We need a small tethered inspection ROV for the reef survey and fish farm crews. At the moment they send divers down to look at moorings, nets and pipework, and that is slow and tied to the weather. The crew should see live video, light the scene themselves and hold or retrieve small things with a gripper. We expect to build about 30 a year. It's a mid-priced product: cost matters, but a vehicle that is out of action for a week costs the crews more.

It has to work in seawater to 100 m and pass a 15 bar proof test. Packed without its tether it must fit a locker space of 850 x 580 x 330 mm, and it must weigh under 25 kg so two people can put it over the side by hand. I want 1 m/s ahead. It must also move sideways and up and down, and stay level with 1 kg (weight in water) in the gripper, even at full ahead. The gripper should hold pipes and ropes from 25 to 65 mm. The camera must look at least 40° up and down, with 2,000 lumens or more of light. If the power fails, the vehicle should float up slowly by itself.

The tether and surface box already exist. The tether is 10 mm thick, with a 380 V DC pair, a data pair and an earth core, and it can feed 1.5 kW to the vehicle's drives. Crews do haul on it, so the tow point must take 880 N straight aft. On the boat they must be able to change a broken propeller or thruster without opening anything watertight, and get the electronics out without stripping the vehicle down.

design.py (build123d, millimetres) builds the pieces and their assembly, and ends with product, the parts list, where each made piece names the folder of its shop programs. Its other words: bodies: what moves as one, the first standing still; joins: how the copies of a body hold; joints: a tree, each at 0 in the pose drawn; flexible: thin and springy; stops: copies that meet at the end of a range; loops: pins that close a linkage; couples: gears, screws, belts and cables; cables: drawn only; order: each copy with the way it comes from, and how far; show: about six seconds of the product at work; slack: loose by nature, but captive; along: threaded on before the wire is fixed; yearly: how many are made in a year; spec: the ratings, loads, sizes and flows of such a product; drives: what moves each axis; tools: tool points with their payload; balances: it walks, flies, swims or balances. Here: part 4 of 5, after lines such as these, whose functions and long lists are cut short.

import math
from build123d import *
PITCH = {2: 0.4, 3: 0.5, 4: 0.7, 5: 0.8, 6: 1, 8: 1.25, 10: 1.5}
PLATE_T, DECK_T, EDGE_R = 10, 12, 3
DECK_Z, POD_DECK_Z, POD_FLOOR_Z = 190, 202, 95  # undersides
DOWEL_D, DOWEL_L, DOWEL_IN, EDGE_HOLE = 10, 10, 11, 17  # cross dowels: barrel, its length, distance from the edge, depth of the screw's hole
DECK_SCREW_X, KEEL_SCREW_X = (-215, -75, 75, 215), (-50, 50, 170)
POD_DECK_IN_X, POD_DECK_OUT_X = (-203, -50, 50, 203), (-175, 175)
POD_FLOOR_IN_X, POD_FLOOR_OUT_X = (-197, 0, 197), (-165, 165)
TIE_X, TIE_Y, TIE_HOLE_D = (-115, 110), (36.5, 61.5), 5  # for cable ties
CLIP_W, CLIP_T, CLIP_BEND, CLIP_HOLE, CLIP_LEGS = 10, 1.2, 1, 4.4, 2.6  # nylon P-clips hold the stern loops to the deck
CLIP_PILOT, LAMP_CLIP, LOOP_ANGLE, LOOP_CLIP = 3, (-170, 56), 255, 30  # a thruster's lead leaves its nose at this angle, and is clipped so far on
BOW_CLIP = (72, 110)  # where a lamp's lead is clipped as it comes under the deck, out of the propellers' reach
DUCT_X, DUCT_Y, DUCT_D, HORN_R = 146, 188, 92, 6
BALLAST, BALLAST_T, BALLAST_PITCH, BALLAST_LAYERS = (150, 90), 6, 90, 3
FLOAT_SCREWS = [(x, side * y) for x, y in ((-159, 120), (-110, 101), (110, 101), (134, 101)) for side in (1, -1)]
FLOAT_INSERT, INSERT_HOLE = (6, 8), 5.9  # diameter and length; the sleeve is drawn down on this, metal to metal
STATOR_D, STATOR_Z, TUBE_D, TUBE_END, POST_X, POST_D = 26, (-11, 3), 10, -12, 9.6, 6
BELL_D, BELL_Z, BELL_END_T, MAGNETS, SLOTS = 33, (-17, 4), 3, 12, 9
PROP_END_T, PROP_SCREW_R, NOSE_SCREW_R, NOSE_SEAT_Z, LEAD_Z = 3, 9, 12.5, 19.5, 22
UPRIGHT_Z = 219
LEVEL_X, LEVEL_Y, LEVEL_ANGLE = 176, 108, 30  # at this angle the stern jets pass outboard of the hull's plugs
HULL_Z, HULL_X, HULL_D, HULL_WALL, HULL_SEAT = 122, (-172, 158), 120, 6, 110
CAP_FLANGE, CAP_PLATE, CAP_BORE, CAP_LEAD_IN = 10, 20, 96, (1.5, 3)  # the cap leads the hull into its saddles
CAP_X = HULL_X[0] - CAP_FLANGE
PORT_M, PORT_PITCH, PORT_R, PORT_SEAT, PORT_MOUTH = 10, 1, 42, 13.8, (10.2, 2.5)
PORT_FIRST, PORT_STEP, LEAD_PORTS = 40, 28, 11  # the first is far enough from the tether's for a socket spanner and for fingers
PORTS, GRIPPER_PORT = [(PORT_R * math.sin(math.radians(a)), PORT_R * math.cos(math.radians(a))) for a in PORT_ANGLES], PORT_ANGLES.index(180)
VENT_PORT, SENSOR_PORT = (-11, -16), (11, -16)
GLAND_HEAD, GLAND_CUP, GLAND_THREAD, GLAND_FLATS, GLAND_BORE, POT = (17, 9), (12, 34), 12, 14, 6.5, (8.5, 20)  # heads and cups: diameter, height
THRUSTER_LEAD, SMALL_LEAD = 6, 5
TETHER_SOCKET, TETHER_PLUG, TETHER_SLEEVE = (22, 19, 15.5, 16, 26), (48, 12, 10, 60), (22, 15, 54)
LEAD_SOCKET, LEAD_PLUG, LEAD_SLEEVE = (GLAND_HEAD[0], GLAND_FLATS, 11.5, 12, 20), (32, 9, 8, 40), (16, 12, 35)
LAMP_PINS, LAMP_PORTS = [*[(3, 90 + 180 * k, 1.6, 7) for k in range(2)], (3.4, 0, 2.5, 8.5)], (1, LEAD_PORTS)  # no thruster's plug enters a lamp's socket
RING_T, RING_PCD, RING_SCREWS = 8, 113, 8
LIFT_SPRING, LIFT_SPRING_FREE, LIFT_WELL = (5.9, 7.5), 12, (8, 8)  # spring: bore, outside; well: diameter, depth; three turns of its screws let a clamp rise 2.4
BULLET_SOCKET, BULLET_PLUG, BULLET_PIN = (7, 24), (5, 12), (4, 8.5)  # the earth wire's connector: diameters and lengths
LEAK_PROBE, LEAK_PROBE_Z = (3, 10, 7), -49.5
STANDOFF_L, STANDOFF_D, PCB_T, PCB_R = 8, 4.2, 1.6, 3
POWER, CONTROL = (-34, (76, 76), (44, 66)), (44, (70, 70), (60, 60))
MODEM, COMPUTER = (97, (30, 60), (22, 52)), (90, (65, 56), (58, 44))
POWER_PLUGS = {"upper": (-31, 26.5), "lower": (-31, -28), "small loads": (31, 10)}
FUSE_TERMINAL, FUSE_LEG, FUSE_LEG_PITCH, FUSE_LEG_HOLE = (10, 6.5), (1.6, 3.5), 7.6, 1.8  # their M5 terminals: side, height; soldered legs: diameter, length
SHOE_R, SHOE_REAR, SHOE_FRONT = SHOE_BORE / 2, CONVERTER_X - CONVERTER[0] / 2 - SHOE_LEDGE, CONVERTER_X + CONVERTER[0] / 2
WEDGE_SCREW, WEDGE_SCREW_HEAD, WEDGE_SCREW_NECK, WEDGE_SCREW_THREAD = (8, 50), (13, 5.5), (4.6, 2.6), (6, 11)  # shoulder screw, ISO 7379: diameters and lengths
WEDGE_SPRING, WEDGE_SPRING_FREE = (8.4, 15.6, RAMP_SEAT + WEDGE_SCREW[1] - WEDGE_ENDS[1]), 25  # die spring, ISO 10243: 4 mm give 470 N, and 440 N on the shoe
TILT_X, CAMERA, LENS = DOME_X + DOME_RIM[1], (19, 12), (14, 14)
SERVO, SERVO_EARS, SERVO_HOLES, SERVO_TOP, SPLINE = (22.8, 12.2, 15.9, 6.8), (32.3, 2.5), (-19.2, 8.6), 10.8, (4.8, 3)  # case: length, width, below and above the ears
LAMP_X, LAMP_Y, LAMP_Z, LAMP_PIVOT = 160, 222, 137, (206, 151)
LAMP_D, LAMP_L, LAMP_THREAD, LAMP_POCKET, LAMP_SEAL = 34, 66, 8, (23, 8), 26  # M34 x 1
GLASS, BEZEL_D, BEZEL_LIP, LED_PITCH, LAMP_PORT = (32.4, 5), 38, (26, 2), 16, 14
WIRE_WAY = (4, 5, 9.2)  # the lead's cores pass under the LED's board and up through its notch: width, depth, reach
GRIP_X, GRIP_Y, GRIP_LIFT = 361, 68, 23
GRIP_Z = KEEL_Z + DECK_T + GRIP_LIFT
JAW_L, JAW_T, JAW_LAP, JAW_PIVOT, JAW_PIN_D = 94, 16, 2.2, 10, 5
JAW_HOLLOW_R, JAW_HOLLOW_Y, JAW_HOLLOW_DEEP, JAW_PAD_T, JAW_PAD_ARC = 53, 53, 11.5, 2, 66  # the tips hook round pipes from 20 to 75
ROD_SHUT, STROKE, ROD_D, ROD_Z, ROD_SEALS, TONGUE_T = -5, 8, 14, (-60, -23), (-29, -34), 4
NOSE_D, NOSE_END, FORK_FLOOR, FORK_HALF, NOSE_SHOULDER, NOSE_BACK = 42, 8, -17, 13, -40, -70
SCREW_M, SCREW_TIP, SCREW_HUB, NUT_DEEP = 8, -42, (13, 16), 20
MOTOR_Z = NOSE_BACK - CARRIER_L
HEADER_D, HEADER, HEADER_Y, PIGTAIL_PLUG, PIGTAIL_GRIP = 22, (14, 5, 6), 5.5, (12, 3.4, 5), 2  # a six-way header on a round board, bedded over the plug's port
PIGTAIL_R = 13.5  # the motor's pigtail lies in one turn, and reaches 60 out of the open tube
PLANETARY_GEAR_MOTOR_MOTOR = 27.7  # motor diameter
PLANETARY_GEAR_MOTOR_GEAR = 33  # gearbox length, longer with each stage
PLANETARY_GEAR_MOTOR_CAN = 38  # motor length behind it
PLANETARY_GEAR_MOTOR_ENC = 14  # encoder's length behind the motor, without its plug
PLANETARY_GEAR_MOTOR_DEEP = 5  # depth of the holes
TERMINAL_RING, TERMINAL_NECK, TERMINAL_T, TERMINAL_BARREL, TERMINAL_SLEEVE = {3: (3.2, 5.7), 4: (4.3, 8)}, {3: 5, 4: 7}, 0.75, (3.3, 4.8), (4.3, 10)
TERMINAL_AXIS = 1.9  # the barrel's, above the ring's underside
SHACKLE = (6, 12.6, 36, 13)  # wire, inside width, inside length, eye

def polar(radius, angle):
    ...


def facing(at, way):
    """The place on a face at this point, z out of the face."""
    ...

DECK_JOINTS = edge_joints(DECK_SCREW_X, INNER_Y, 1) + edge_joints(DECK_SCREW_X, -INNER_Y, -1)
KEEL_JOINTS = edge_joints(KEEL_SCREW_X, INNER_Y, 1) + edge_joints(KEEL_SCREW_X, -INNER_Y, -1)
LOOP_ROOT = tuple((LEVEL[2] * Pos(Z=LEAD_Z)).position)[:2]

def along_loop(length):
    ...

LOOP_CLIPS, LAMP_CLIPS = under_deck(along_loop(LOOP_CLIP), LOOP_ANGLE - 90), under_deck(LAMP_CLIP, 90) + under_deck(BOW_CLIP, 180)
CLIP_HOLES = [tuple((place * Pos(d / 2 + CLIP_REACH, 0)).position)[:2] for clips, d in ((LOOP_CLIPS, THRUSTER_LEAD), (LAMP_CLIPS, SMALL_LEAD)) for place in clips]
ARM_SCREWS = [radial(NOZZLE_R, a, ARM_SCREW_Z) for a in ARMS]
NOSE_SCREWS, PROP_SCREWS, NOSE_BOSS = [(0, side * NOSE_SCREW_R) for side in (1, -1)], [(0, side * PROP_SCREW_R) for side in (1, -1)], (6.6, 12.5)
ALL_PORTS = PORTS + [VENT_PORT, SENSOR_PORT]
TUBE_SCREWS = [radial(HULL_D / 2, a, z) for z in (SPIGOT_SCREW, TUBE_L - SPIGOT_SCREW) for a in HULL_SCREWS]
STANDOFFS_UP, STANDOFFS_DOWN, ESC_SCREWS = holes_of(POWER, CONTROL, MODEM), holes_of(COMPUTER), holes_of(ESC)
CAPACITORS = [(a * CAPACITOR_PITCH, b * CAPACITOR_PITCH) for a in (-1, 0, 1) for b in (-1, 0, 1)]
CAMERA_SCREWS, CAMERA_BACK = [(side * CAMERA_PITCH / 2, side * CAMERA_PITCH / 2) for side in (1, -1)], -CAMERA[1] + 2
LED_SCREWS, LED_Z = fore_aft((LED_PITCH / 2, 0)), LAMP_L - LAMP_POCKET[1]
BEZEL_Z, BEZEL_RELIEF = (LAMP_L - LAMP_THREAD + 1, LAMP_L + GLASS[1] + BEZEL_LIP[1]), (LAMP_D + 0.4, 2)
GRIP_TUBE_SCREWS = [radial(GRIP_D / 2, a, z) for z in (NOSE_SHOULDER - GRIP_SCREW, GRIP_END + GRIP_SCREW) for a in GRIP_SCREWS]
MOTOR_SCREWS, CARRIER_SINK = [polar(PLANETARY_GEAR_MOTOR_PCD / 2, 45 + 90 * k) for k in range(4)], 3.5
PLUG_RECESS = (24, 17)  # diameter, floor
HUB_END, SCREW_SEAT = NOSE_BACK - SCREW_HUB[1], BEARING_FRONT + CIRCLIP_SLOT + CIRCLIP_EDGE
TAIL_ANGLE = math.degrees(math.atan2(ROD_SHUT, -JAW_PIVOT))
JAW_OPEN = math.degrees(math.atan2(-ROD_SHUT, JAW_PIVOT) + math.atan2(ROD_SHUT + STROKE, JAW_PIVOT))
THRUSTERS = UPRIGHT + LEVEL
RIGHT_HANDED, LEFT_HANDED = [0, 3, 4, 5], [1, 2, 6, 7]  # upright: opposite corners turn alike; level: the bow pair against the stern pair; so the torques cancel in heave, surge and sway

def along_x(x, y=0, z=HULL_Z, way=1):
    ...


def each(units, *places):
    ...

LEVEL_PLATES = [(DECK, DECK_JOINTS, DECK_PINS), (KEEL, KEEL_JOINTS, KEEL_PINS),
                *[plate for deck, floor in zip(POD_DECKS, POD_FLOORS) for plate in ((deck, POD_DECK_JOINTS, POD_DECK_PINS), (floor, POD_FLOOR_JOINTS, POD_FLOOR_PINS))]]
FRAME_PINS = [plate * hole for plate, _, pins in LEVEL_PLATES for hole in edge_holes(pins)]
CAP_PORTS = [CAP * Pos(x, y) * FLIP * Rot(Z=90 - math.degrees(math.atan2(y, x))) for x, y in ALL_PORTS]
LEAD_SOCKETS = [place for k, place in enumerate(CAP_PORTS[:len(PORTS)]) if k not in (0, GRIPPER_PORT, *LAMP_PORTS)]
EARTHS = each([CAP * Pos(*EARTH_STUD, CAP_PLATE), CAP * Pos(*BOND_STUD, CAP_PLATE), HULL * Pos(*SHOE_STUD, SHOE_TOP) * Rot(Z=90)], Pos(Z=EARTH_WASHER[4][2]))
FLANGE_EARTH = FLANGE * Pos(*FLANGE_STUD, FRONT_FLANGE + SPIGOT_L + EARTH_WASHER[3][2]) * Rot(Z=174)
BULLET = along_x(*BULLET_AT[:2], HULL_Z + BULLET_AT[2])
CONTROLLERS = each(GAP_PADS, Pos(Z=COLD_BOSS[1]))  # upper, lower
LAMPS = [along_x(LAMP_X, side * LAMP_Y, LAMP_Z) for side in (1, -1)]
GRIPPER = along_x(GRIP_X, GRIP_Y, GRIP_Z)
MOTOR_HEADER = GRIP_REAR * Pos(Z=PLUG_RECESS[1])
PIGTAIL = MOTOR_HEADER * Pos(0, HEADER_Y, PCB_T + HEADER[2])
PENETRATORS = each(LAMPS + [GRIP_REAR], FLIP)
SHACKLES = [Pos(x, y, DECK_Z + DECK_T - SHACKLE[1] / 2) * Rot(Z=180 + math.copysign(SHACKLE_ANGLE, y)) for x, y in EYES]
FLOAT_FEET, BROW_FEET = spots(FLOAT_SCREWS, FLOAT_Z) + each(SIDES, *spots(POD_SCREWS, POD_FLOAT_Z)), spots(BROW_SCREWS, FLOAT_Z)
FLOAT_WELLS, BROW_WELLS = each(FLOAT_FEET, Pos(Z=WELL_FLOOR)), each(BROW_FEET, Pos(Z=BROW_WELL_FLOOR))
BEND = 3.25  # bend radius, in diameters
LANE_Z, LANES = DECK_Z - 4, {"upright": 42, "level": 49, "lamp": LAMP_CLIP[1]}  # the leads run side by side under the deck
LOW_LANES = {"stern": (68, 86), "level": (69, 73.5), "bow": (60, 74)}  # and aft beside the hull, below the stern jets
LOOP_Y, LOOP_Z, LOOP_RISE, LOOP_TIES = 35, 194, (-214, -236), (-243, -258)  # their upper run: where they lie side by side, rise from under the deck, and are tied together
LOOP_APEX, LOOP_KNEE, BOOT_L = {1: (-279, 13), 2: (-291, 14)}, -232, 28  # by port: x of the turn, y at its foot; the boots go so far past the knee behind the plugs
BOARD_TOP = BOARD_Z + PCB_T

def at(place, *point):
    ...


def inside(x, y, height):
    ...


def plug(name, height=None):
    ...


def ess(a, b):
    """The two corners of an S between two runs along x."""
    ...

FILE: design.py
def lead(d, finish, *corners, first="frame", last="frame"):
    """A cable through corners, each rounded."""
    points = [Vector(c) for c in corners]
    through = [(points[0], (points[1] - points[0]).normalized())]
    for a, b, c in zip(points, points[1:], points[2:]):
        u, v = (b - a).normalized(), (c - b).normalized()
        turn = math.acos(max(-1, min(1, u.dot(v))))
        start, inward, steps = b - u * BEND * d * math.tan(turn / 2), (v - u * u.dot(v)).normalized(), math.ceil(turn / 0.8)
        for t in (turn * k / steps for k in range(steps + 1)):
            point = start + (u * math.sin(t) + inward * (1 - math.cos(t))) * BEND * d
            if (point - through[-1][0]).length > 1.5:
                through.append((point, u * math.cos(t) + inward * math.sin(t)))
    if (points[-1] - through[-1][0]).length < 1.5:
        through.pop()
    through.append((points[-1], (points[-1] - points[-2]).normalized()))
    bodies = [first] + ["frame"] * (len(through) - 2) + [last]
    return {"d": d, "finish": finish, "through": [[body, [round(v, 2) for v in point], [round(v, 3) for v in way]] for body, (point, way) in zip(bodies, through)]}


def loop_to(port_number, side, lane, apex):
    """The turn behind the hull from a lane into a plug of the rear cap."""
    y, height = PORTS[port_number]
    return [(apex, side * lane[0], lane[1]), inside(apex, side * y, height), inside(CAP_X - LEAD_PLUG[3], side * y, height)]


def stern_loop(port_number, side, d):
    """A loop in the stern notch, from where it has risen to its plug; d: the lead's diameter, negative for the inboard one."""
    (y, height), (apex, foot), lane = PORTS[port_number], LOOP_APEX[port_number], side * (LOOP_Y + d / 2)
    return [(LOOP_RISE[1], lane, LOOP_Z), (apex, lane, LOOP_Z), inside(apex + 3, side * foot, height), inside(LOOP_KNEE, side * y, height), inside(CAP_X - LEAD_PLUG[3], side * y, height)]


def socket_tail(port_number, side=1):
    y, height = PORTS[port_number]
    return inside(CAP_X + CAP_PLATE + 2, side * y, height)


def thruster_leads(side):
    bow, stern = (0, 2) if side > 0 else (1, 3)
    roots = {k: at(THRUSTERS[k], POST_X + POST_D / 2, 0, LEAD_Z) for k in (bow, stern, bow + 4, stern + 4)}
    upright, level, lip = LANES["upright"], LANES["level"], math.tan(math.radians(LEVEL_ANGLE))
    (x, y, _), top, clipped = roots[bow + 4], UPRIGHT_Z + LEAD_Z, DECK_Z - CLIP_T - THRUSTER_LEAD / 2
    loop = lead(THRUSTER_LEAD, "black polyurethane", roots[stern + 4], *[(a, side * b, clipped) for a, b in (LOOP_ROOT, along_loop(LOOP_CLIP + 22))], *stern_loop(2, side, THRUSTER_LEAD))
    ways = [
        (stern, [(-DUCT_X, upright, top), (-DUCT_X, upright, LANE_Z - 4), (-DUCT_X, 67, 148), (-DUCT_X, *LOW_LANES["stern"])], 3, LOW_LANES["stern"], -243),
        (bow + 4, [(x, abs(y), LANE_Z), (x - (abs(y) - level) * lip, level, LANE_Z), (72, level, LANE_Z - 1), (26, 74, 140), (-56, *LOW_LANES["level"])], 4, LOW_LANES["level"], -243),
        (bow, [(DUCT_X, upright, top), (DUCT_X, upright, LANE_Z), (72, upright, LANE_Z - 1), (26, 66, 140), (-56, *LOW_LANES["bow"])], 5, LOW_LANES["bow"], -250),
    ]
    return [loop] + [lead(THRUSTER_LEAD, "black polyurethane", roots[k], *[(x, side * y, z) for x, y, z in way], *loop_to(number, side, lane, apex)) for k, way, number, lane, apex in ways]


def phase_wires(side):
    """From the thrusters' sockets to the motor controllers."""
    wires = []
    for number, controller, up in zip((2, 3, 4, 5), each(CONTROLLERS, Pos(), Pos()), (1, 1, -1, -1)):
        tail, end, flank = socket_tail(number, side), at(controller, -22, up * side * 10, PCB_T + 6.5), at(controller, 2, up * side * 20, PCB_T + 6)
        over = [(tail[0] + 11, *tail[1:]), inside(-138, side * 40, 32), inside(*flank[:2], 32)]
        way = {3: [*over, flank], 5: [(flank[0], *tail[1:]), flank]}.get(number, [*ess(tail, end), end])
        wires.append(lead(4.5, "black silicone", tail, *way))
    return wires


def lamp_leads(side):
    y, name, lane = side * LAMP_Y, "port lamp" if side > 0 else "starboard lamp", (side * LANES["lamp"], DECK_Z - CLIP_T - SMALL_LEAD / 2)
    tail, lamp, split, (cross, clip) = socket_tail(1, side), LAMPS[side < 0], LED_Z - 10, BOW_CLIP
    low, pad = LED_Z - WIRE_WAY[1] + 1, WIRE_WAY[2] - 1
    core = [(0, split), (0, low), (pad, low), (pad, LED_Z + PCB_T)]
    return [
        lead(SMALL_LEAD, "yellow polyurethane", at(lamp, 0, 0, split), (cross, y, LAMP_Z), (cross, side * (clip + CLIP_W), lane[1]), (cross, *lane), (LAMP_CLIP[0] - 12, *lane), (LOOP_RISE[0], side * LOOP_Y, LANE_Z),
             *stern_loop(1, side, -SMALL_LEAD)),
        *[lead(1.2, f"{colour} silicone", *[at(lamp, x, *corner) for corner in core]) for colour, x in (("red", 0.7), ("black", -0.7))],
        lead(3, "yellow pvc", tail, *ess(tail, inside(-130, side * 29, 41)), plug(name, 41), plug(name)),
    ]


def gripper_leads():
    encoder = at(GRIPPER, 0, -0.2 * PLANETARY_GEAR_MOTOR_MOTOR, MOTOR_Z - PLANETARY_GEAR_MOTOR_GEAR - PLANETARY_GEAR_MOTOR_CAN - PLANETARY_GEAR_MOTOR_ENC - 4)
    low, high = PIGTAIL_GRIP + 7, encoder[0] - PIGTAIL.position.X - 7
    turn = [at(PIGTAIL * Pos(Y=-HEADER_Y), *polar(PIGTAIL_R, -30 - 60 * k), low + (high - low) * k / 5) for k in range(6)]
    return [
        lead(2, "black pvc", at(PIGTAIL, 0, 0, PIGTAIL_GRIP), at(PIGTAIL, 0, 0, low), *turn, (encoder[0] - 7, *encoder[1:]), encoder),
        lead(SMALL_LEAD, "black polyurethane", at(MOTOR_HEADER, 0, 0, 0), *loop_to(GRIPPER_PORT, 1, (GRIP_Y, GRIP_Z), -240)),
        lead(4, "black pvc", socket_tail(GRIPPER_PORT), inside(-148, 0, -PORT_R), inside(-128, -19, -47), inside(-110, -38, -33), inside(-58, -41, -28), inside(-2, -42, 14), inside(14, -37, 32), plug("gripper", 32), plug("gripper")),
    ]


def earth_wires():
    """The tether's earth core to its stud in the cap; from a second stud to the heat shoe, and on to the socket by the camera.

    The front flange's own wire is plugged in there while the dome is held 80 off the tube, and pulls straight out if the dome is drawn further.
    """
    stud, bond, shoe, flange = [at(place, TERMINAL_NECK[m] + TERMINAL_BARREL[1] - 1, 0, TERMINAL_AXIS) for place, m in zip([*EARTHS, FLANGE_EARTH], (4, 4, 4, 3))]
    socket, fixed, loose = socket_tail(0)[0], at(BULLET, 0, 0, -BULLET_SOCKET[1]), at(BULLET, 0, 0, BULLET_PLUG[1])
    return [lead(2, "green pvc", *way) for way in (
        [stud, (stud[0], 14, stud[2]), (socket + 14, 14, stud[2]), inside(socket + 14, 2.6, PORT_R - 2.4), inside(socket, 2.6, PORT_R - 2.4)],
        [bond, (bond[0], 28, bond[2]), (shoe[0], 28, shoe[2]), shoe],
        [shoe, (shoe[0], 38, shoe[2]), inside(56, 35, -30), inside(96, 18, -35), (fixed[0] - 10, *fixed[1:]), fixed],
        [loose, (loose[0] + 8, *loose[1:]), inside(loose[0] + 8, 0, -39), inside(104, 0, -44), inside(104, 26, -42), inside(flange[0], 26, -44.5), at(FLANGE_EARTH, 17, 0, TERMINAL_AXIS), flange],
    )]


def inner_leads():
    socket, sensor = socket_tail(0), inside(CAP_X + CAP_PLATE + 2, *SENSOR_PORT)
    level, under = BOARD_TOP + 5, -STANDOFF_L - PCB_T
    upper, lower, small = [inside(POWER[0] + x, y, level) for x, y in POWER_PLUGS.values()]
    servo = [plug("servo"), plug("servo", 24), inside(120, 28, 24), inside(148, 33, 18), inside(TILT_X - 10, 38, 18), inside(TILT_X - 10, 38, SERVO[1] / 2)]
    feeds, signals = [[at(controller, x, y, PCB_T + 5) for controller in CONTROLLERS] for x, y in ((-3, 27.5), (18, 2))]
    return [
        lead(4, "red silicone", socket, inside(-130, 0, PORT_R + 2), inside(-100, 14, 40), inside(-78, 36, 25), inside(-58, 43, 6), inside(-26, 42, -14), inside(0, 42, -14)),  # 380 V to the converter
        lead(2, "blue pvc", inside(socket[0], 0, PORT_R - 3), inside(-130, 0, 37), inside(-100, 0, 42), inside(-70, 15, 44), inside(MODEM[0], 15, 44), inside(MODEM[0], 15, BOARD_TOP + 10)),  # data pair to the modem
        *[lead(7, "red silicone", pads, *ess((pads[0] - 1, *pads[1:]), feed), feed) for pads, feed in zip((upper, lower), feeds)],  # 24 V pairs to the motor controllers
        lead(2.5, "red silicone", small, inside(*small[:2], 25), plug("supply", 25), plug("supply")),  # 24 V to the control board
        lead(2.5, "grey pvc", plug("upper"), plug("upper", 35), inside(-68, 16, 35), inside(*signals[0][:2], 35), signals[0]),  # throttle, current and temperature signals
        lead(2.5, "grey pvc", plug("lower"), plug("lower", 35), inside(-50, -18, 35), inside(-62, -42, 24), inside(-64, -42, -19), inside(signals[1][0], -40, -19), inside(*signals[1][:2], -19), signals[1]),
        lead(2, "grey pvc", sensor, inside(-150, 11, -16), inside(-136, 0, -25), inside(-96, 0, -25), inside(-92, -34, -25), inside(40, -35, -26), inside(64, -42, -8), inside(64, -42, 24), plug("depth", 24), plug("depth")),
        lead(1.6, "white pvc", inside(SHOE_REAR - LEAK_PROBE[0], 0, LEAK_PROBE_Z), inside(-108, 0, LEAK_PROBE_Z), inside(-108, 34, -39), inside(30, 38, -36), inside(58, 44, -22), inside(58, 42, 22), plug("leak", 22), plug("leak")),
        lead(2.5, "grey pvc", plug("computer"), plug("computer", 26), inside(68, 42, 26), inside(68, 42, -26), inside(COMPUTER[0] + 8, 23, -28), inside(COMPUTER[0] + 8, 23, under - 6)),  # serial link
        lead(3, "blue pvc", inside(MODEM[0], -15, BOARD_TOP + 10), inside(MODEM[0], -15, 30), inside(80, -42, 28), inside(80, -42, -27), inside(COMPUTER[0] + 8, -23, -29), inside(COMPUTER[0] + 8, -23, under - 6)),  # Ethernet
        *[lead(1.1, f"{colour} pvc", *[(x, y + 1.2 * k, z) for x, y, z in servo]) for k, colour in ((-1, "brown"), (0, "red"), (1, "orange"))],
        lead(2, "black pvc", inside(TILT_X + CAMERA_BACK, 0, 0), inside(147, 0, 0), inside(147, 0, -24), inside(COMPUTER[0] + 28, 0, -24), inside(COMPUTER[0] + 28, 0, under - 4), first="camera"),
    ]


def ties():
    """Cable ties that hold the leads up under the deck, and the loops together."""
    top, low, middle = DECK_Z + DECK_T + 1, LANE_Z - THRUSTER_LEAD / 2 - 0.7, sum(TIE_Y) / 2
    corners = [(middle, top), (TIE_Y[0], top), (TIE_Y[0], low), (TIE_Y[1], low), (TIE_Y[1], top), (middle + 1, top)]
    band = [(LOOP_Y + y, LOOP_Z + z) for y, z in ((0, 4), (-6, 4), (-6, -4), (7, -4), (7, 4), (1, 4))]
    return [lead(1.2, "black nylon", *[(x, side * y, z) for y, z in way]) for xs, way in ((TIE_X, corners), (LOOP_TIES, band)) for x in xs for side in (1, -1)]


GRIP_EYE, SPLICE_END, WRAP, TETHER_END = (-412, 0, 301), (-366, 0, 212), [(-536, 0, 489), (-556, 0, 516), (-568, 0, 551)], (-610, 0, 647)
SLACK_LOOP, SLACK_R = Plane((-364, -20, 166), (1, 0, 0), (-0.12, -0.66, 0.74)), 31


def through(d, finish, *points):
    """A cable that flows through points."""
    ways = [(Vector(b) - Vector(a)).normalized() for a, b in zip([points[0], *points], [*points[1:], points[-1]])]
    return {"d": d, "finish": finish, "through": [["frame", [round(v, 1) for v in p], [round(v, 3) for v in w]] for p, w in zip(points, ways)]}


def tether():
    """The rope legs take the pull from a cable grip; the black lead hangs slack, with one tied loop."""
    end = at(CAP_PORTS[0], 0, 0, TETHER_PLUG[3])
    loop = [tuple(SLACK_LOOP.from_local_coords((*polar(SLACK_R, 90 + 45 * k), 1.3 * k - 5))) for k in range(8)]
    lines = [
        through(8, "black rubber", end, (end[0] - 12, 0, end[2] + 1), (-285, 0, 173), (-322, -2, 184), *loop, (-357, -1, 197), (-370, 0, 217)),
        through(16, "black rubber", SPLICE_END, (GRIP_EYE[0] + 2, 0, GRIP_EYE[2] - 4)),
        through(14, "yellow braid", GRIP_EYE, (-433, 0, 331), (-484, 0, 412), WRAP[0]),
        through(12, "black rubber", *WRAP),
        through(10, "yellow polyurethane", WRAP[-1], (-590, 0, 610), TETHER_END),
    ]
    for place in SHACKLES:
        bow = Vector(at(place, SHACKLE[2] - 2, 0, 0))
        lines.append(through(6, "yellow braid", (GRIP_EYE[0] - 8, bow.Y / 12, GRIP_EYE[2] + 10), tuple(bow + (Vector(GRIP_EYE) - bow).normalized() * 34)))
        for side in (1, -1):  # spliced eye
            lines.append(through(4, "yellow braid", tuple(lines[-1 if side > 0 else -2]["through"][-1][1]), at(place, SHACKLE[2] + 10, side * 6, 12), at(place, SHACKLE[2] - 2, side * 5, 1)))
    return lines


def white_tie(place, length, width):
    """A cable tie round what runs along this place's z."""
    a, b = length / 2, width / 2
    return lead(1.8, "white nylon", *[at(place, x, y, 0) for x, y in ((-0.1, b), (-a, b), (-a, -b), (a, -b), (a, b), (0.1, b))])


def boots():
    """Yellow heat-shrink boots where the leads leave the lamps and the upper plugs. White ties shut the top two, and the tether's slack loop."""
    lines = [through(10, "yellow rubber", at(lamp, 0, 0, GLAND_CUP[1] + 1), at(lamp, 0, 0, 68)) for lamp in PENETRATORS[:2]]
    for side in (1, -1):
        for number in LOOP_APEX:
            foot, knee, end = stern_loop(number, side, 0)[2:]
            mouth = facing(knee, Vector(foot) - Vector(knee)) * Pos(Z=BOOT_L)
            lines.append(lead(10, "yellow rubber", (end[0] - 1, *end[1:]), knee, at(mouth, 0, 0, 0)))
            lines += [white_tie(mouth * Pos(Z=-2), 12.2, 11.8)] * (number in LAMP_PORTS)
    return lines + [white_tie(Location(SLACK_LOOP) * Pos(Y=SLACK_R) * Rot(Y=90), 24, 12)]


# ================================================================ product
def named(piece, *numbers):
    return [f"{piece}-{n}" for n in numbers]


def span(piece, first, count):
    return named(piece, *range(first, first + count))


def share(piece, k, count):
    """The copies that belong to unit k, if each unit has that many."""
    return span(piece, k * count + 1, count)


def way_of(place, *way):
    return [round(v, 4) + 0 for v in Vector(at(place, *way)) - place.position]


def put(names, way, travel):
    return {"put": [names] if isinstance(names, str) else names, "from": list(way), "travel": travel}


def group(name, first, *steps):
    return {"group": name, "steps": [{"put": [first] if isinstance(first, str) else first}, *steps]}


def driven_in(names, places, travel):
    """Screws that point different ways: one step each."""
    return [put(name, way_of(place, 0, 0, 1), travel) for name, place in zip(names, places)]


FORE, AFT, PORT, STARBOARD, UP, DOWN = (1, 0, 0), (-1, 0, 0), (0, 1, 0), (0, -1, 0), (0, 0, 1), (0, 0, -1)
THRUSTER_NAMES = [f"{kind} {corner}" for kind in ("upright", "level") for corner in ("port bow", "starboard bow", "port stern", "starboard stern")]
POD_INSERTS, POD_SLEEVES = [[span(piece, len(FLOAT_SCREWS) + 2 * k + 1, 2) for k in range(2)] for piece in ("Float insert", "Float sleeve")]
DECK_INSERTS = span("Float insert", 1, len(FLOAT_SCREWS)) + span("Float insert", len(FLOAT_FEET) + 1, 2)
CENTRE_SLEEVES = span("Float sleeve", 1, len(FLOAT_SCREWS)) + span("Brow sleeve", 1, 2)
FLOATS = {"Centre float-1": CENTRE_SLEEVES, "Pod float-1": POD_SLEEVES[0], "Pod float-2": POD_SLEEVES[1]}


def potted(n):
    return [put(f"Port seal-{len(ALL_PORTS) + n}", AFT, 5), put(f"Penetrator-{n}", AFT, 16), {"put": [f"Small lead potting-{n}"], "in_place": "poured"}]


def earthed(n, way):
    return [put(f"Earth washer-{n}", way, 20), put([f"Earth terminal-{n}", f"Terminal sleeve-{n}"], way, 20), put(f"Earth screw-{n}", way, 30)]


def dowelled(k):
    """The cross dowels and the pins of a level plate."""
    first, count = 1 + sum(len(joints) for _, joints, _ in LEVEL_PLATES[:k]), len(LEVEL_PLATES[k][1])
    return [put(span("Cross dowel", first, count), UP, 15), *[put(share("Frame pin", edge, 2), way_of(FRAME_PINS[2 * edge], 0, 0, 1), 12) for edge in (2 * k, 2 * k + 1)]]


def propeller_of(k):
    return f"Right propeller-{RIGHT_HANDED.index(k) + 1}" if k in RIGHT_HANDED else f"Left propeller-{LEFT_HANDED.index(k) + 1}"


def thruster_steps(k):
    place, n = THRUSTERS[k], k + 1
    nose, tail = way_of(place, 0, 0, 1), way_of(place, 0, 0, -1)
    return [
        group(f"rotor {n}", f"Rotor-{n}", put(f"Rotor shaft-{n}", tail, 45)),
        group(f"thruster {n}", f"Motor base-{n}", put(f"Stator-{n}", tail, 42), put(f"Bush-{2 * n - 1}", nose, 8), put(f"Bush-{2 * n}", tail, 8), put(f"@rotor {n}", tail, 42), put(f"Shaft collar-{n}", nose, 14),
              put(f"Set screw-{n}", way_of(place, -1, 0, 0), 8), put(f"Nose cone-{n}", nose, 18), put(share("Nose screw", k, 2), nose, 34),
              put(f"Nozzle-{n}", tail, 48), *driven_in(share("Arm screw", k, 4), each([place], *ARM_SCREWS), 13), put(share("Pad insert", k, 4), way_of(place, 1, 0, 0), 7),
              put(propeller_of(k), tail, 34), put(share("Propeller screw", k, 2), tail, 34)),
    ]


def hull_steps():
    """The tube goes on with the wedge slack, and lifts the front runner over its land."""
    screws = each([along_x(HULL_X[0])], *TUBE_SCREWS)
    return [
        group("cooled converter", "Heat shoe-1", *earthed(3, UP), put("Leak probe-1", AFT, 10),
              *[step for k, way in enumerate((FORE, AFT)) for step in (put(f"Runner-{k + 1}", way, 10), put(share("Runner screw", k, 2), way, 20))], put("Converter-1", UP, 10)),
        group("fused board", "Power board-1", put(span("Fuse terminal", 1, 4), UP, 8), put(span("Thruster fuse", 1, 2), UP, 10), put(span("Fuse screw", 1, 4), UP, 12)),
        group("capacitor board", "Control board-1", put(span("Capacitor", 1, len(CAPACITORS)), UP, 8)),
        group("tray", "Tray-1", put(span("Standoff", 1, 12), DOWN, 10), put(span("Standoff", 13, 4), UP, 10), put("Wedge post-1", UP, 10), put(span("Post screw", 1, 2), DOWN, 14),
              put("@cooled converter", DOWN, 16), put(span("Converter screw", 1, 4), UP, 44),
              put("@fused board", UP, 50), put("@capacitor board", UP, 12), put("Tether modem-1", UP, 12), put(span("Board screw", 1, 12), UP, 18),
              put("Wedge-1", UP, 20), put("Wedge spring-1", UP, 30), put("Wedge screw-1", FORE, 65)),
        group("camera", "Camera bracket-1", put(["Servo case-1", "Servo output-1"], PORT, 20), put(span("Servo screw", 1, 2), PORT, 10), {"put": ["Camera cradle-1"], "path": [[0, -3.5, 0], [35, 0, 0]]},
              put("Camera screw-1", STARBOARD, 45), put("Tilt pin-1", STARBOARD, 15), put("Tilt pin screw-1", UP, 12),
              put("Camera-1", FORE, 25), put(span("Camera screw", 2, 2), AFT, 55)),
        group("dome", "Front flange-1", put("Hull seal-3", AFT, 22), put("Hull seal-4", AFT, 14), put("Dome seal-1", FORE, 5), put("Dome-1", FORE, 10), put("Dome ring-1", FORE, 60), put(span("Ring screw", 1, RING_SCREWS), FORE, 18),
              put("Roll pin-1", DOWN, 12), put("Flange earth washer-1", AFT, 10), put(["Flange earth terminal-1", "Flange terminal sleeve-1"], AFT, 10), put("Flange earth screw-1", AFT, 14)),
        group("hull", "Rear cap-1", put(span("Port seal", 1, len(ALL_PORTS)), AFT, 5), put("Tether socket-1", AFT, 26), put([*span("Lead socket", 1, len(LEAD_SOCKETS)), *span("Two-way socket", 1, 2), "Six-way socket-1"], AFT, 26),
              put(["Vent plug-1", "Depth sensor-1"], AFT, 60), put(span("Anode", 1, 2), AFT, 40), put(span("Anode screw", 1, 2), AFT, 40), *earthed(1, FORE), *earthed(2, FORE),
              put("Hull seal-1", FORE, 22), put("Hull seal-2", FORE, 14), put(span("Cold plate pin", 1, 2), FORE, 25), put("Cold plate-1", FORE, 25), put(span("Cold plate screw", 1, 2), FORE, 20),
              *[step for k, way in enumerate((UP, DOWN)) for step in (put(f"Gap pad-{k + 1}", way, 8), put(f"Motor controller-{k + 1}", way, 8), put(share("Board screw", 4 + k, 4), way, 18))],
              {"put": ["@tray"], "path": [[0, 0, -13], [90, 0, 0]]}, put(span("Tray screw", 1, 2), DOWN, 14), put("@camera", UP, 55), put(span("Bracket screw", 1, 2), DOWN, 13),
              put("Earth socket-1", AFT, 26), put("Video computer-1", DOWN, 12), put(span("Board screw", 13, 4), DOWN, 18),
              put("Hull tube-1", FORE, 380), *driven_in(span("Hull screw", 1, 4), screws[:4], 13),  # then the wedge's screw is run home
              put("Earth plug-1", FORE, 14), put("@dome", FORE, 70), *driven_in(span("Hull screw", 5, 4), screws[4:], 13)),
    ]


def gripper_steps():
    """The pigtail is plugged into the motor before the tube goes on, and into the rear plug's header outside the tube's mouth."""
    screws = each([GRIPPER], *GRIP_TUBE_SCREWS)
    return [
        *[group(f"jaw {n}", f"Jaw-{n}", put(f"Jaw pad-{n}", way, 15)) for n, way in ((1, STARBOARD), (2, PORT))],
        group("spindle", "Lead screw-1", put(["Bearing inner ring-1", "Bearing outer ring-1"], FORE, 32), put("Circlip-1", FORE, 26)),
        group("nose", "Gripper nose-1", put("Gripper seal-1", AFT, 20), put("Clock pin-1", AFT, 9), put("Rod seal-2", FORE, 45), put("Rod seal-1", FORE, 40), put("Anode-3", DOWN, 10), put("Anode screw-3", DOWN, 24)),
        group("plug", "Gripper plug-1", put("Gripper seal-2", FORE, 10), *potted(3), put("Motor header-1", FORE, 12), put("Pigtail plug-1", FORE, 10)),
        group("gripper", ["Gearbox-1", "Gear motor-1", "Gear motor shaft-1"], put("Motor carrier-1", FORE, 20), put(span("Motor screw", 1, 4), FORE, 28), put("@spindle", FORE, 20), put("Set screw-9", PORT, 18),
              put("@nose", FORE, 34), put("Push rod-1", FORE, 72),
              *[put(f"@jaw {n}", (-math.sin(math.radians(TAIL_ANGLE)), -side * math.cos(math.radians(TAIL_ANGLE)), 0), 35) for n, side in ((1, 1), (2, -1))],
              put(span("Jaw pin", 1, 3), UP, 38), put(span("Jaw clip", 1, 3), FORE, 19), put("Gripper tube-1", AFT, 128), put("@plug", AFT, 24), *driven_in(span("Gripper screw", 1, len(screws)), screws, 11)),
    ]


def side_steps(k):
    out, into, n = (PORT, STARBOARD)[k], (STARBOARD, PORT)[k], k + 1
    first = len(DECK_JOINTS + KEEL_JOINTS) + k * len(POD_DECK_IN_X + POD_FLOOR_IN_X) + 1
    return [
        group(f"pod deck {n}", f"Pod deck-{n}", *dowelled(2 * n), put(POD_INSERTS[k], UP, 10)),
        group(f"pod floor {n}", f"Pod floor-{n}", *dowelled(2 * n + 1), put(share("Trim weight", k, 2), DOWN, 10), put(share("Weight screw", k, 2), UP, 28)),
        group(f"side {n}", f"Inner plate-{n}",
              put(f"@pod floor {n}", out, 10), put(span("Frame screw", first + len(POD_DECK_IN_X), len(POD_FLOOR_IN_X)), into, 28),
              put(f"@pod deck {n}", out, 10), put(span("Frame screw", first, len(POD_DECK_IN_X)), into, 28),
              *[step for t in (k, k + 2) for step in (put(f"@thruster {t + 1}", UP, 110), put(share("Pad screw", t, 4), into, 17))]),
        group(f"lamp {n}", f"Lamp body-{n}", *potted(n), put(f"LED module-{n}", FORE, 12), put(share("LED screw", k, 2), FORE, 16),
              put(f"Lamp seal-{n}", FORE, 5), put(f"Lamp window-{n}", FORE, 5), put(f"Lamp bezel-{n}", FORE, 18), put(f"Lamp bracket-{n}", AFT, 95), put(f"Lamp insert-{n}", out, 9), put(f"Lamp pinch screw-{n}", UP, 20)),
        group(f"outer {n}", f"Outer plate-{n}", put(share("Foot", k, 2), out, 10), put(share("Foot screw", k, 6), out, 19), put(share("Foot nut", k, 6), into, 9),
              put(share("Rub strip", k, 2) + [f"Side plate-{n}"], out, 6), put(share("Trim screw", k, 6), out, 13), put(f"@lamp {n}", into, 10), put(f"Lamp screw-{n}", out, 19)),
    ]


def frame_steps():
    """Each lead is threaded, plug first, as its thruster, lamp or gripper goes on. The shut hull slides in last, under the lifted clamps; their screws are drawn up, and it takes the plugs."""
    deck, keel, plates = len(DECK_SCREW_X), len(KEEL_SCREW_X), range(1, 2 * BALLAST_LAYERS, 2)
    return [
        *[group(f"clamp {n}", f"Hull clamp-{n}", put(f"Liner-{n}", DOWN, 40)) for n in (1, 2)],
        *[group(f"float {n}", name, put(sleeves, DOWN, 50)) for n, (name, sleeves) in enumerate(FLOATS.items(), 1)],
        group("keel", "Keel plate-1", *dowelled(1), *[put(span("Ballast plate", n, 2), DOWN, 10) for n in plates], put(span("Ballast bolt", 1, 4), DOWN, 44),
              put(span("Ballast washer", 1, 4), UP, 14), put(span("Ballast nut", 1, 4), UP, 12), put(span("Saddle", 1, 2), UP, 10), put(span("Saddle screw", 1, 4), DOWN, 28),
              put(span("Gripper collar", 1, 2), UP, 10), put(span("Collar screw", 1, 4), DOWN, 28), put("@gripper", FORE, 115), put(span("Collar pinch screw", 1, 2), UP, 28),
              put(span("Clamp spring", 1, 4), UP, 12), put("@clamp 1", UP, 20), put("@clamp 2", UP, 20), put(span("Clamp screw", 1, 4), DOWN, 34)),
        {"put": ["Deck-1"]}, *dowelled(0), put(DECK_INSERTS, UP, 10),
        *[step for k in range(4) for step in (put(f"@thruster {k + 5}", DOWN, 15), put(share("Deck pad screw", k, 4), UP, 19))],
        put(span("Thruster lead clip", 1, 2) + span("Lamp lead clip", 1, len(LAMP_CLIPS)), DOWN, 5), put(span("Clip screw", 1, len(CLIP_HOLES)), DOWN, 14),
        put("@side 1", PORT, 40), put(share("Frame screw", 0, deck), PORT, 28),
        {"put": ["@keel"], "path": [[0, -8, 0], [0, 0, -190]]}, put(span("Frame screw", 2 * deck + 1, keel), PORT, 28),
        put("@side 2", STARBOARD, 40), put(share("Frame screw", 1, deck) + span("Frame screw", 2 * deck + keel + 1, keel), STARBOARD, 28),
        *[step for k, out in enumerate((PORT, STARBOARD)) for step in (put(f"@outer {k + 1}", out, 60), put(share("Side screw", k, 4), out, 28))],
        *[put(f"@float {n}", UP, 100) for n in (1, 2, 3)], put(span("Float washer", 1, len(FLOAT_WELLS + BROW_WELLS)), UP, 70), put(span("Float screw", 1, len(FLOAT_WELLS)) + span("Brow screw", 1, 2), UP, 95),
        *[put(f"Shackle-{k + 1}", way_of(place, 1, 0, 0), 45) for k, place in enumerate(SHACKLES)], put(span("Shackle pin", 1, 2), UP, 30),
        put("@hull", FORE, 450), put("Keeper washer-2", FORE, 45), put("Keeper nut-1", FORE, 45), put("Keeper washer-1", DOWN, 5), put("Keeper bolt-1", DOWN, 28),
        put([*span("Lead plug", 1, len(LEAD_SOCKETS)), *span("Two-way plug", 1, 2), "Six-way plug-1"], AFT, 14), put(span("Lead sleeve", 1, LEAD_PORTS), AFT, 32), put("Tether plug-1", AFT, 14), put("Locking sleeve-1", AFT, 50),
    ]


def thread(male, d, pitch, z0, z1, x=0, y=0):
    return {"male": male, "d": d, "pitch": pitch, "from": [x, y, z0], "to": [x, y, z1]}


def made(material, finish, *names, **more):
    return {name: {"folder": name.lower().replace(" ", "_"), "material": material, "finish": finish, **more} for name in names}


def unit(bought, material, finish, grams, *threads):
    return {"bought": bought, "material": material, "finish": finish, "grams": grams, **({"threads": list(threads)} if threads else {})}


ALUMINIUM, STAINLESS, ACETAL = "aluminium 6061-T6", "stainless steel 316", "acetal (POM)"
STEM_THREAD = thread(True, PORT_M, PORT_PITCH, -2, -GLAND_THREAD)
THRUSTER_MOTOR = "flooded brushless outrunner motor 2614, 24 V, 15 A, 270 KV, 0.5 N m, potted stator and magnet bell"
TILT_SERVO, GEAR_MOTOR = "13 g metal-geared servo with its arm, 5 V, 0.18 N m", "planetary gear motor 28 mm, 24 V, 60 rpm, 0.6 N m, encoder"
RING_TERMINAL = "crimp ring terminal M{}, red, 0.5-1.5 mm2"
MOULDED_PLUG, LEAD_THREAD = "moulded chloroprene with gilt contacts", (LEAD_SOCKET[3], 1, LEAD_SLEEVE[1], LEAD_SOCKET[4])
TETHER_THREAD = (TETHER_SOCKET[3], 1.5, TETHER_SLEEVE[1], TETHER_SOCKET[4])
FASTENERS = {
    "Frame screw": "ISO7380 M5x25", "Side screw": "ISO10642 M5x25", "Foot screw": "ISO7380 M4x20", "Foot nut": "ISO10511 M4", "Trim screw": "ISO7380 M3x10", "Weight screw": "ISO7380 M5x25", "Ballast bolt": "ISO4762 M6x40",
    "Ballast washer": "ISO7089 M6", "Ballast nut": "ISO7040 M6", "Float washer": "ISO7089 M4", "Float screw": "ISO4762 M4x30", "Brow screw": "ISO4762 M4x55", "Set screw": "ISO4026 M3x4", "Propeller screw": "ISO7380 M3x6",
    "Nose screw": "TAPPING 2.2x13", "Pad screw": "ISO7380 M3x14", "Deck pad screw": "ISO10642 M3x16", "Hull screw": "ISO10642 M3x10", "Ring screw": "ISO4762 M3x14", "Clamp screw": "ISO4762 M5x30", "Saddle screw": "ISO7380 M5x25",
    "Tray screw": "ISO4762 M4x10", "Standoff": "STANDOFF M3x8", "Converter screw": "ISO4762 M3x40", "Board screw": "ISO7045 M3x6", "Bracket screw": "TAPPING 2.9x9.5", "Servo screw": "TAPPING 2.2x8", "Camera screw": "ISO4762 M2x6",
    "Tilt pin": "ISO2338 4x12", "LED screw": "ISO4762 M2x6", "Lamp screw": "ISO10642 M4x16", "Lamp pinch screw": "TAPPING 2.9x16", "Gripper screw": "ISO10642 M3x8", "Motor screw": "ISO4762 M3x20", "Clock pin": "ISO2338 3x12",
    "Tilt pin screw": "TAPPING 2.2x9.5", "Earth screw": "ISO4762 M4x10", "Jaw clip": "DIN6799 4", "Collar screw": "ISO7380 M5x25", "Collar pinch screw": "ISO4762 M4x25",
    "Frame pin": "ISO2338 5x14", "Roll pin": "ISO2338 5x35", "Anode screw": "ISO4762 M4x20", "Flange earth screw": "ISO4762 M3x6", "Clip screw": "TAPPING 3.9x13", "Keeper bolt": "ISO7380 M6x25", "Keeper washer": "ISO7089 M6",
    "Keeper nut": "ISO7040 M6", "Cold plate pin": "ISO2338 3x12", "Cold plate screw": "ISO4762 M4x16", "Runner screw": "ISO10642 M3x16", "Post screw": "ISO10642 M3x10", "Fuse screw": "ISO7380 M5x6",
}
SEALS = {"Hull seal": "104x3.53", "Dome seal": "97x2", "Port seal": "10x1.5", "Lamp seal": "26x1.5", "Gripper seal": "32.5x1.5", "Rod seal": "13.5x1.5"}
SCREW_TURN = 360 * STROKE / PITCH[SCREW_M]
PROP_SPEED = 3500 * 6  # degrees a second


def spin(turns):
    return {name: 360 * turns * (1 if k in RIGHT_HANDED else -1) for k, name in enumerate(THRUSTER_NAMES)}


product = {
    "name": "Tethered underwater inspection ROV",
    "yearly": 30,
    "pieces": {
        **made("HDPE", "white plastic", "Deck", "Inner plate", "Outer plate", "Pod deck", "Pod floor", "Keel plate"),
        **made("foam", "#f7dc1e paint", "Centre float", "Pod float"),
        **made(ACETAL, "black plastic", "Foot", "Rub strip", "Side plate", "Saddle", "Gripper collar", "Runner", "Wedge"),

        **made("PVC", "black plastic", "Hull clamp"),  # it takes the liner's glue
        **made("PC", "black plastic", "Nozzle"),
        **made("PA12", "black plastic", "Motor base", "Nose cone", "Right propeller", "Left propeller", "Camera bracket", "Camera cradle", "Lamp bracket"),
        **made(STAINLESS, "stainless steel", "Ballast plate", "Trim weight", "Rotor shaft", "Shaft collar", "Jaw pin"),
        **made(STAINLESS, "stainless steel", "Vent plug", threads=[STEM_THREAD]),
        **made(ALUMINIUM, "anodised aluminium", "Penetrator", threads=[STEM_THREAD]),  # of one metal with the lamps, which have no anode
        **made("phosphor bronze", "bronze", "Lead screw", threads=[thread(True, SCREW_M, PITCH[SCREW_M], SCREW_TIP, SCREW_SEAT + 3)]),
        **made(STAINLESS, "stainless steel", "Push rod", threads=[thread(False, SCREW_M, PITCH[SCREW_M], ROD_Z[0], ROD_Z[0] + NUT_DEEP)]),
        **made(ALUMINIUM, "black anodised", "Hull tube", "Front flange", "Dome ring", "Gripper tube", "Gripper nose", "Jaw"),
        **made(ALUMINIUM, "black anodised", "Rear cap", threads=[thread(False, PORT_M, PORT_PITCH, PORT_MOUTH[1], CAP_PLATE, x, y) for x, y in ALL_PORTS]),
        **made(ALUMINIUM, "black anodised", "Gripper plug", threads=[thread(False, PORT_M, PORT_PITCH, PORT_MOUTH[1], PLUG_RECESS[1])]),
        **made(ALUMINIUM, "black anodised", "Lamp body", threads=[thread(False, PORT_M, PORT_PITCH, PORT_MOUTH[1], LAMP_PORT), thread(True, LAMP_D, 1, LAMP_L, LAMP_L - LAMP_THREAD)]),
        **made(ALUMINIUM, "black anodised", "Lamp bezel", threads=[thread(False, LAMP_D, 1, BEZEL_Z[0], LAMP_L)]),
        **made(ALUMINIUM, "aluminium", "Heat shoe", "Motor carrier", "Cold plate", "Wedge post"),
        **made("aluminium 5052-H32", "aluminium", "Tray"),
        **made("acrylic", "clear", "Lamp window"),
        **made("silicone", "grey rubber", "Gap pad"),
        **made("FR4", "green plastic", "Power board", "Control board"),
        **made("rubber CR", "black rubber", "Jaw pad", "Liner"),
        **{name: {"bought": size, "material": STAINLESS, "finish": "blackened steel" if name == "Weight screw" else "stainless steel"} for name, size in FASTENERS.items()},
        **{name: {"bought": f"ORING {size}", "material": "rubber NBR", "finish": "black rubber"} for name, size in SEALS.items()},
        "Pad insert": {"bought": "INSERT M3x4"},
        "Lamp insert": {"bought": "INSERT M4x6"},
        "Bearing inner ring": {"bought": "BEARING 6900"},
        "Bearing outer ring": {"bought": "BEARING 6900"},
        "Circlip": {**unit("shaft circlip DIN 471 10 x 1, groove 9.6 x 1.1", "spring steel", "blackened spring steel", 0.43), "flexible": True},
        "Earth washer": unit("toothed lock washer DIN 6798 A 4.3, stainless A4", STAINLESS, "stainless steel", 0.14),
        "Earth terminal": unit(RING_TERMINAL.format(4), "copper, tinned", "tin", 0.56),
        "Terminal sleeve": unit(RING_TERMINAL.format(4), "pvc", "red plastic", 0.08),
        "Flange earth washer": unit("toothed lock washer DIN 6798 A 3.2, stainless A4", STAINLESS, "stainless steel", 0.05),
        "Flange earth terminal": unit(RING_TERMINAL.format(3), "copper, tinned", "tin", 0.42),
        "Flange terminal sleeve": unit(RING_TERMINAL.format(3), "pvc", "red plastic", 0.08),
        "Earth socket": unit("insulated crimp bullet socket 4 mm, 0.5-1.5 mm2", "brass, tinned, in pvc", "red plastic", 0.9),
        "Earth plug": unit("insulated crimp bullet plug 4 mm, 0.5-1.5 mm2", "brass, tinned, in pvc", "red plastic", 0.7),
        "Wedge screw": unit("shoulder screw 8 x 50, M6, ISO 7379, 12.9", "alloy steel 12.9", "blackened steel", 27, thread(True, WEDGE_SCREW_THREAD[0], 1, -WEDGE_SCREW_NECK[1], -WEDGE_SCREW_THREAD[1])),
        "Wedge spring": unit(f"die spring ISO 10243, extra heavy, hole 16, rod 8, free length {WEDGE_SPRING_FREE}, 118 N/mm", "spring steel", "yellow paint", 14),
        "Clamp spring": unit(f"compression spring 0.8 x 7.5, free length {LIFT_SPRING_FREE}, 3 N/mm, stainless A4", STAINLESS, "stainless steel", 0.5),
        "Fuse terminal": unit("solder-in screw terminal M5, 10 x 10, four legs, 85 A", "brass, tinned", "tin", 4.7, thread(False, 5, 0.8, 0, FUSE_TERMINAL[1])),
        "Thruster fuse": unit("MIDI bolt-down fuse 40 A, 32 V, ISO 8820-5, holes M5 at 30", "copper, tinned, in pa66", "green plastic", 4.5),
        "Capacitor": unit("double-layer capacitor 5 F, 3 V, 10 x 20, legs at 5", "carbon in an aluminium can", "black plastic", 2.3),
        "Motor header": unit("keyed six-way header, 2 mm pitch, 2 A, on a round breakout board", "circuit board", "green plastic", 1.5),
        "Pigtail plug": unit("keyed six-way plug, 2 mm pitch, 2 A, on the gear motor's 100 mm pigtail", "pa6", "white plastic", 0.4),
        "Float insert": unit("knurled press-in insert for plastics M4, 6 x 8, stainless A4", STAINLESS, "stainless steel", 1, thread(False, 4, 0.7, 0, FLOAT_INSERT[1])),
        "Float sleeve": unit("spacer sleeve 4.3 x 6 x 20, stainless A4", STAINLESS, "stainless steel", 2.2),
        "Brow sleeve": unit("spacer sleeve 4.3 x 6 x 45, stainless A4", STAINLESS, "stainless steel", 4.9),
        "Thruster lead clip": {**unit("nylon P-clip 6 mm, 10 wide, M4, black", "pa6", "black plastic", 0.65), "flexible": True},
        "Lamp lead clip": {**unit("nylon P-clip 5 mm, 10 wide, M4, black", "pa6", "black plastic", 0.6), "flexible": True},
        "Anode": unit("sacrificial zinc button anode 16 x 14, for an M4 screw", "zinc", "grey zinc", 18.6),
        "Leak probe": unit("leak probe, two contacts in a wick, 3.3 V", "circuit board", "white plastic", 0.4),
        "Cross dowel": unit("cross dowel barrel nut M5, 10 x 10, slotted, stainless A4", STAINLESS, "dark grey stainless steel", 4.9,
                            {"male": False, "d": 5, "pitch": 0.8, "from": [0, -DOWEL_D / 2, DOWEL_L / 2], "to": [0, DOWEL_D / 2, DOWEL_L / 2]}),
        "Arm screw": unit("countersunk thread-forming screw for plastics 2.5 x 10, stainless A4", STAINLESS, "stainless steel", 0.4, thread(True, 2.5, -1.1, -1.2, -10)),
        "Bush": unit("flanged plain bush 5 x 7 x 5, flange 11, plastic, for use under water (takes up 0.1 %)", "filled PPS with solid lubricant", "dark grey plastic", 0.25),
        "Stator": unit(THRUSTER_MOTOR, "electrical steel and copper in epoxy", "green epoxy", 48),
        "Rotor": unit(THRUSTER_MOTOR, "coated steel and magnets", "dark grey steel", 49, *[thread(False, 3, 0.5, BELL_Z[0], BELL_Z[0] + BELL_END_T, x, y) for x, y in PROP_SCREWS]),
        "Shackle": unit("D-shackle 6 mm, stainless A4, 4 kN", STAINLESS, "stainless steel", 26, thread(False, 6, 1, -SHACKLE[1] / 2, -SHACKLE[1] / 2 - SHACKLE[0])),
        "Shackle pin": unit("slotted shackle pin M6, stainless A4", STAINLESS, "stainless steel", 7, thread(True, 6, 1, -SHACKLE[1] / 2, -SHACKLE[1] / 2 - SHACKLE[0])),
        "Small lead potting": unit("two-part marine epoxy potting compound", "epoxy", "black epoxy", 0.9),
        "Dome": unit("optical dome port 100 mm, 4 mm wall", "acrylic", "clear", 82),
        "Depth sensor": unit("depth and temperature sensor 30 bar, I2C, 3.3 V, M10 x 1", STAINLESS, "stainless steel", 22, STEM_THREAD),
        "Tether socket": unit("wet-mate bulkhead connector, keyed, 5 pins with leading earth, 600 V 10 A, M10 x 1", STAINLESS, "stainless steel", 50, STEM_THREAD, thread(True, *TETHER_THREAD)),
        "Tether plug": unit("wet-mate cable plug, keyed, 5 shrouded female contacts, 600 V 10 A", MOULDED_PLUG, "black rubber", 14),
        "Locking sleeve": unit("locking sleeve for wet-mate plugs, M16", ACETAL, "#e0281e plastic", 9, thread(False, *TETHER_THREAD)),
        "Lead socket": unit("wet-mate bulkhead socket, keyed, 3 female contacts, 300 V 20 A, M10 x 1", STAINLESS, "stainless steel", 24, STEM_THREAD, thread(True, *LEAD_THREAD)),
        "Lead plug": unit("wet-mate plug, keyed, 3 pins, 300 V 20 A, moulded onto its lead", MOULDED_PLUG, "black rubber", 4),
        "Two-way socket": unit("wet-mate bulkhead socket, keyed, 2 female contacts, 300 V 5 A, M10 x 1", STAINLESS, "stainless steel", 24, STEM_THREAD, thread(True, *LEAD_THREAD)),
        "Two-way plug": unit("wet-mate plug, keyed, 2 pins, 300 V 5 A, moulded onto its lead", MOULDED_PLUG, "black rubber", 4),
        "Six-way socket": unit("wet-mate bulkhead socket, keyed, 6 female contacts, 300 V 5 A, M10 x 1", STAINLESS, "stainless steel", 24, STEM_THREAD, thread(True, *LEAD_THREAD)),
        "Six-way plug": unit("wet-mate plug, keyed, 6 pins, 300 V 5 A, moulded onto its lead", MOULDED_PLUG, "black rubber", 4),
        "Lead sleeve": unit("locking sleeve for wet-mate plugs, M12", ACETAL, "white plastic", 3, thread(False, *LEAD_THREAD)),
        "Converter": unit("isolated DC-DC converter 380 V to 24 V, 1500 W, baseplate-cooled, with input fuse", "potted module on aluminium", "dark grey aluminium", 480),
        "Motor controller": unit("four-channel brushless speed controller 24 V, 4 x 30 A, reversing, cooled through its flat back, with current and temperature outputs, stall and heat trips", "circuit board", "blue plastic", 34),
        "Tether modem": unit("two-wire Ethernet modem module, 5 V 2 W", "circuit board", "blue plastic", 18),
        "Video computer": unit("single-board video computer 65 x 56, 5 V 5 W", "circuit board", "green plastic", 32),
        "Camera": unit("low-light 1080p camera module 19 x 19 with M12 lens, 5 V 1 W", "aluminium and glass", "black plastic", 12, *[{"male": False, "d": 2, "pitch": 0.4, "from": [CAMERA_BACK, y, z], "to": [CAMERA_BACK + 4, y, z]} for y, z in CAMERA_SCREWS]),
        "Servo case": unit(TILT_SERVO, "pa6, glass-filled", "black plastic", 12.7),
        "Servo output": unit(TILT_SERVO, "aluminium", "aluminium", 0.7, thread(False, 2, 0.4, SERVO_TOP + SPLINE[1], SERVO_TOP + SPLINE[1] - 4.6)),
        "LED module": unit("LED module 24 V 12 W, 1400 lm, with driver on an aluminium board", "aluminium", "white plastic", 3),
        "Gearbox": unit(GEAR_MOTOR, "steel and zinc", "steel", 85.8, *[thread(False, 3, 0.5, 0, -PLANETARY_GEAR_MOTOR_DEEP, x, y) for x, y in MOTOR_SCREWS]),
        "Gear motor": unit(GEAR_MOTOR, "zinc steel", "grey zinc steel", 93),
        "Gear motor shaft": unit(GEAR_MOTOR, "steel C45", "steel", 5.3),
    },
    "bodies": {
        "frame": ["Deck-1"],
        **{f"{name} rotor": [f"Rotor-{k + 1}", f"Rotor shaft-{k + 1}", f"Shaft collar-{k + 1}", f"Set screw-{k + 1}", propeller_of(k), *share("Propeller screw", k, 2)] for k, name in enumerate(THRUSTER_NAMES)},
        "camera": ["Camera cradle-1", "Camera-1", "Servo output-1", *span("Camera screw", 1, 3)],
        "lead screw": ["Lead screw-1", "Gear motor shaft-1", "Set screw-9", "Bearing inner ring-1", "Circlip-1"],
        "rod": ["Push rod-1", "Jaw pin-3", "Jaw clip-3"],
        "port jaw": ["Jaw-1", "Jaw pad-1"],
        "starboard jaw": ["Jaw-2", "Jaw pad-2"],
        "port shackle": ["Shackle-1", "Shackle pin-1"],
        "starboard shackle": ["Shackle-2", "Shackle pin-2"],
    },
    "joins": [
        *[[f"Stator-{n}", f"Motor base-{n}", "glue"] for n in range(1, 9)],
        *[[f"Rotor shaft-{n}", f"Rotor-{n}", "press"] for n in range(1, 9)],
        *[[bush, f"Motor base-{k + 1}", "press"] for k in range(8) for bush in share("Bush", k, 2)],
        *[[pin, plate, "press"] for k, plate in enumerate(("Deck-1", "Keel plate-1", "Pod deck-1", "Pod floor-1", "Pod deck-2", "Pod floor-2")) for pin in share("Frame pin", k, 4)],
        *[[insert, f"Nozzle-{k + 1}", "press"] for k in range(8) for insert in share("Pad insert", k, 4)],  # knurled, and melted in
        *[[standoff, "Tray-1", "press"] for standoff in span("Standoff", 1, len(STANDOFFS_UP + STANDOFFS_DOWN))],  # self-clinching
        *[[f"Lamp insert-{n}", f"Lamp bracket-{n}", "press"] for n in (1, 2)],  # knurled, and melted in
        *[[f"Lamp bracket-{n}", f"Lamp body-{n}", "clamp"] for n in (1, 2)],
        *[[f"Gripper collar-{n}", "Gripper tube-1", "clamp"] for n in (1, 2)],
        ["Clock pin-1", "Gripper nose-1", "press"], ["Bearing inner ring-1", "Lead screw-1", "press"],
        *[[f"Small lead potting-{n}", f"Penetrator-{n}", "glue"] for n in (1, 2, 3)],
        *[[f"Jaw pad-{n}", f"Jaw-{n}", "glue"] for n in (1, 2)],
        ["Roll pin-1", "Front flange-1", "press"], ["Leak probe-1", "Heat shoe-1", "glue"],
        ["Converter-1", "Power board-1", "solder"],
        *[[terminal, "Power board-1", "solder"] for terminal in span("Fuse terminal", 1, 4)],
        *[[capacitor, "Control board-1", "solder"] for capacitor in span("Capacitor", 1, len(CAPACITORS))],
        *[[pin, "Rear cap-1", "press"] for pin in span("Cold plate pin", 1, 2)],
        ["Earth socket-1", "Camera bracket-1", "glue"], ["Earth plug-1", "Earth socket-1", "press"],
        ["Motor header-1", "Gripper plug-1", "glue"], ["Pigtail plug-1", "Motor header-1", "press"],
        *[[f"Liner-{n}", f"Hull clamp-{n}", "glue"] for n in (1, 2)],
        *[[sleeve, name, "glue"] for name, sleeves in FLOATS.items() for sleeve in sleeves],
        *[[insert, plate, "press"] for plate, inserts in zip(("Deck-1", "Pod deck-1", "Pod deck-2"), (DECK_INSERTS, *POD_INSERTS)) for insert in inserts],
    ],
    "joints": [
        *[{"name": name, "type": "hinge", "on": "frame", "moves": f"{name} rotor", "at": at(place, 0, 0, 0), "axis": way_of(place, 0, 0, 1)} for name, place in zip(THRUSTER_NAMES, THRUSTERS)],
        {"name": "camera tilt", "type": "hinge", "on": "frame", "moves": "camera", "at": [TILT_X, 0, HULL_Z], "axis": STARBOARD, "range": [-45, 45]},
        {"name": "grip", "type": "hinge", "on": "frame", "moves": "lead screw", "at": at(GRIPPER, 0, 0, NOSE_BACK), "axis": AFT, "range": [0, SCREW_TURN]},
        {"name": "rod", "type": "slide", "on": "frame", "moves": "rod", "at": at(GRIPPER, 0, 0, ROD_Z[1]), "axis": FORE, "range": [0, STROKE]},
        *[{"name": name, "type": "hinge", "on": "frame", "moves": name, "at": at(GRIPPER, side * JAW_PIVOT, 0, 0), "axis": [0, 0, side], "range": [0, round(JAW_OPEN, 1)]} for name, side in (("port jaw", 1), ("starboard jaw", -1))],
        *[{"name": name, "type": "hinge", "on": "frame", "moves": name, "at": at(place, 0, 0, 0), "axis": UP, "slack": True} for name, place in zip(("port shackle", "starboard shackle"), SHACKLES)],
    ],
    "stops": [{"joint": "rod", "at": STROKE, "between": ["Jaw pin-3", "Gripper nose-1"]}],
    "couples": [{"follows": "rod", "drive": "grip", "ratio": PITCH[SCREW_M] / 360, "between": ["Push rod-1", "Lead screw-1"]}],
    "loops": [{"between": [jaw, "rod"], "type": "slot", "at": at(GRIPPER, 0, 0, ROD_SHUT), "axis": UP, "along": way_of(GRIPPER, side * JAW_PIVOT, 0, -ROD_SHUT)} for jaw, side in (("port jaw", 1), ("starboard jaw", -1))],
    "drives": [
        *[{"joint": name, "by": [f"Stator-{k + 1}", f"Rotor-{k + 1}"], "rated": 0.5, "peak": 0.7, "speed": PROP_SPEED} for k, name in enumerate(THRUSTER_NAMES)],
        {"joint": "camera tilt", "by": ["Servo case-1", "Servo output-1"], "rated": 0.06, "peak": 0.18, "speed": 60},
        {"joint": "grip", "by": ["Gearbox-1", "Gear motor shaft-1"], "rated": 0.4, "peak": 0.4, "speed": 360},  # held to this by its bridge: 480 N on the rod, 32 N at the tips, 60 N in the hollow
    ],
    "tools": [{"on": "Gripper nose-1", "at": at(GRIPPER, 0, 0, JAW_HOLLOW_Y), "payload_kg": 1}],
    "balances": True,
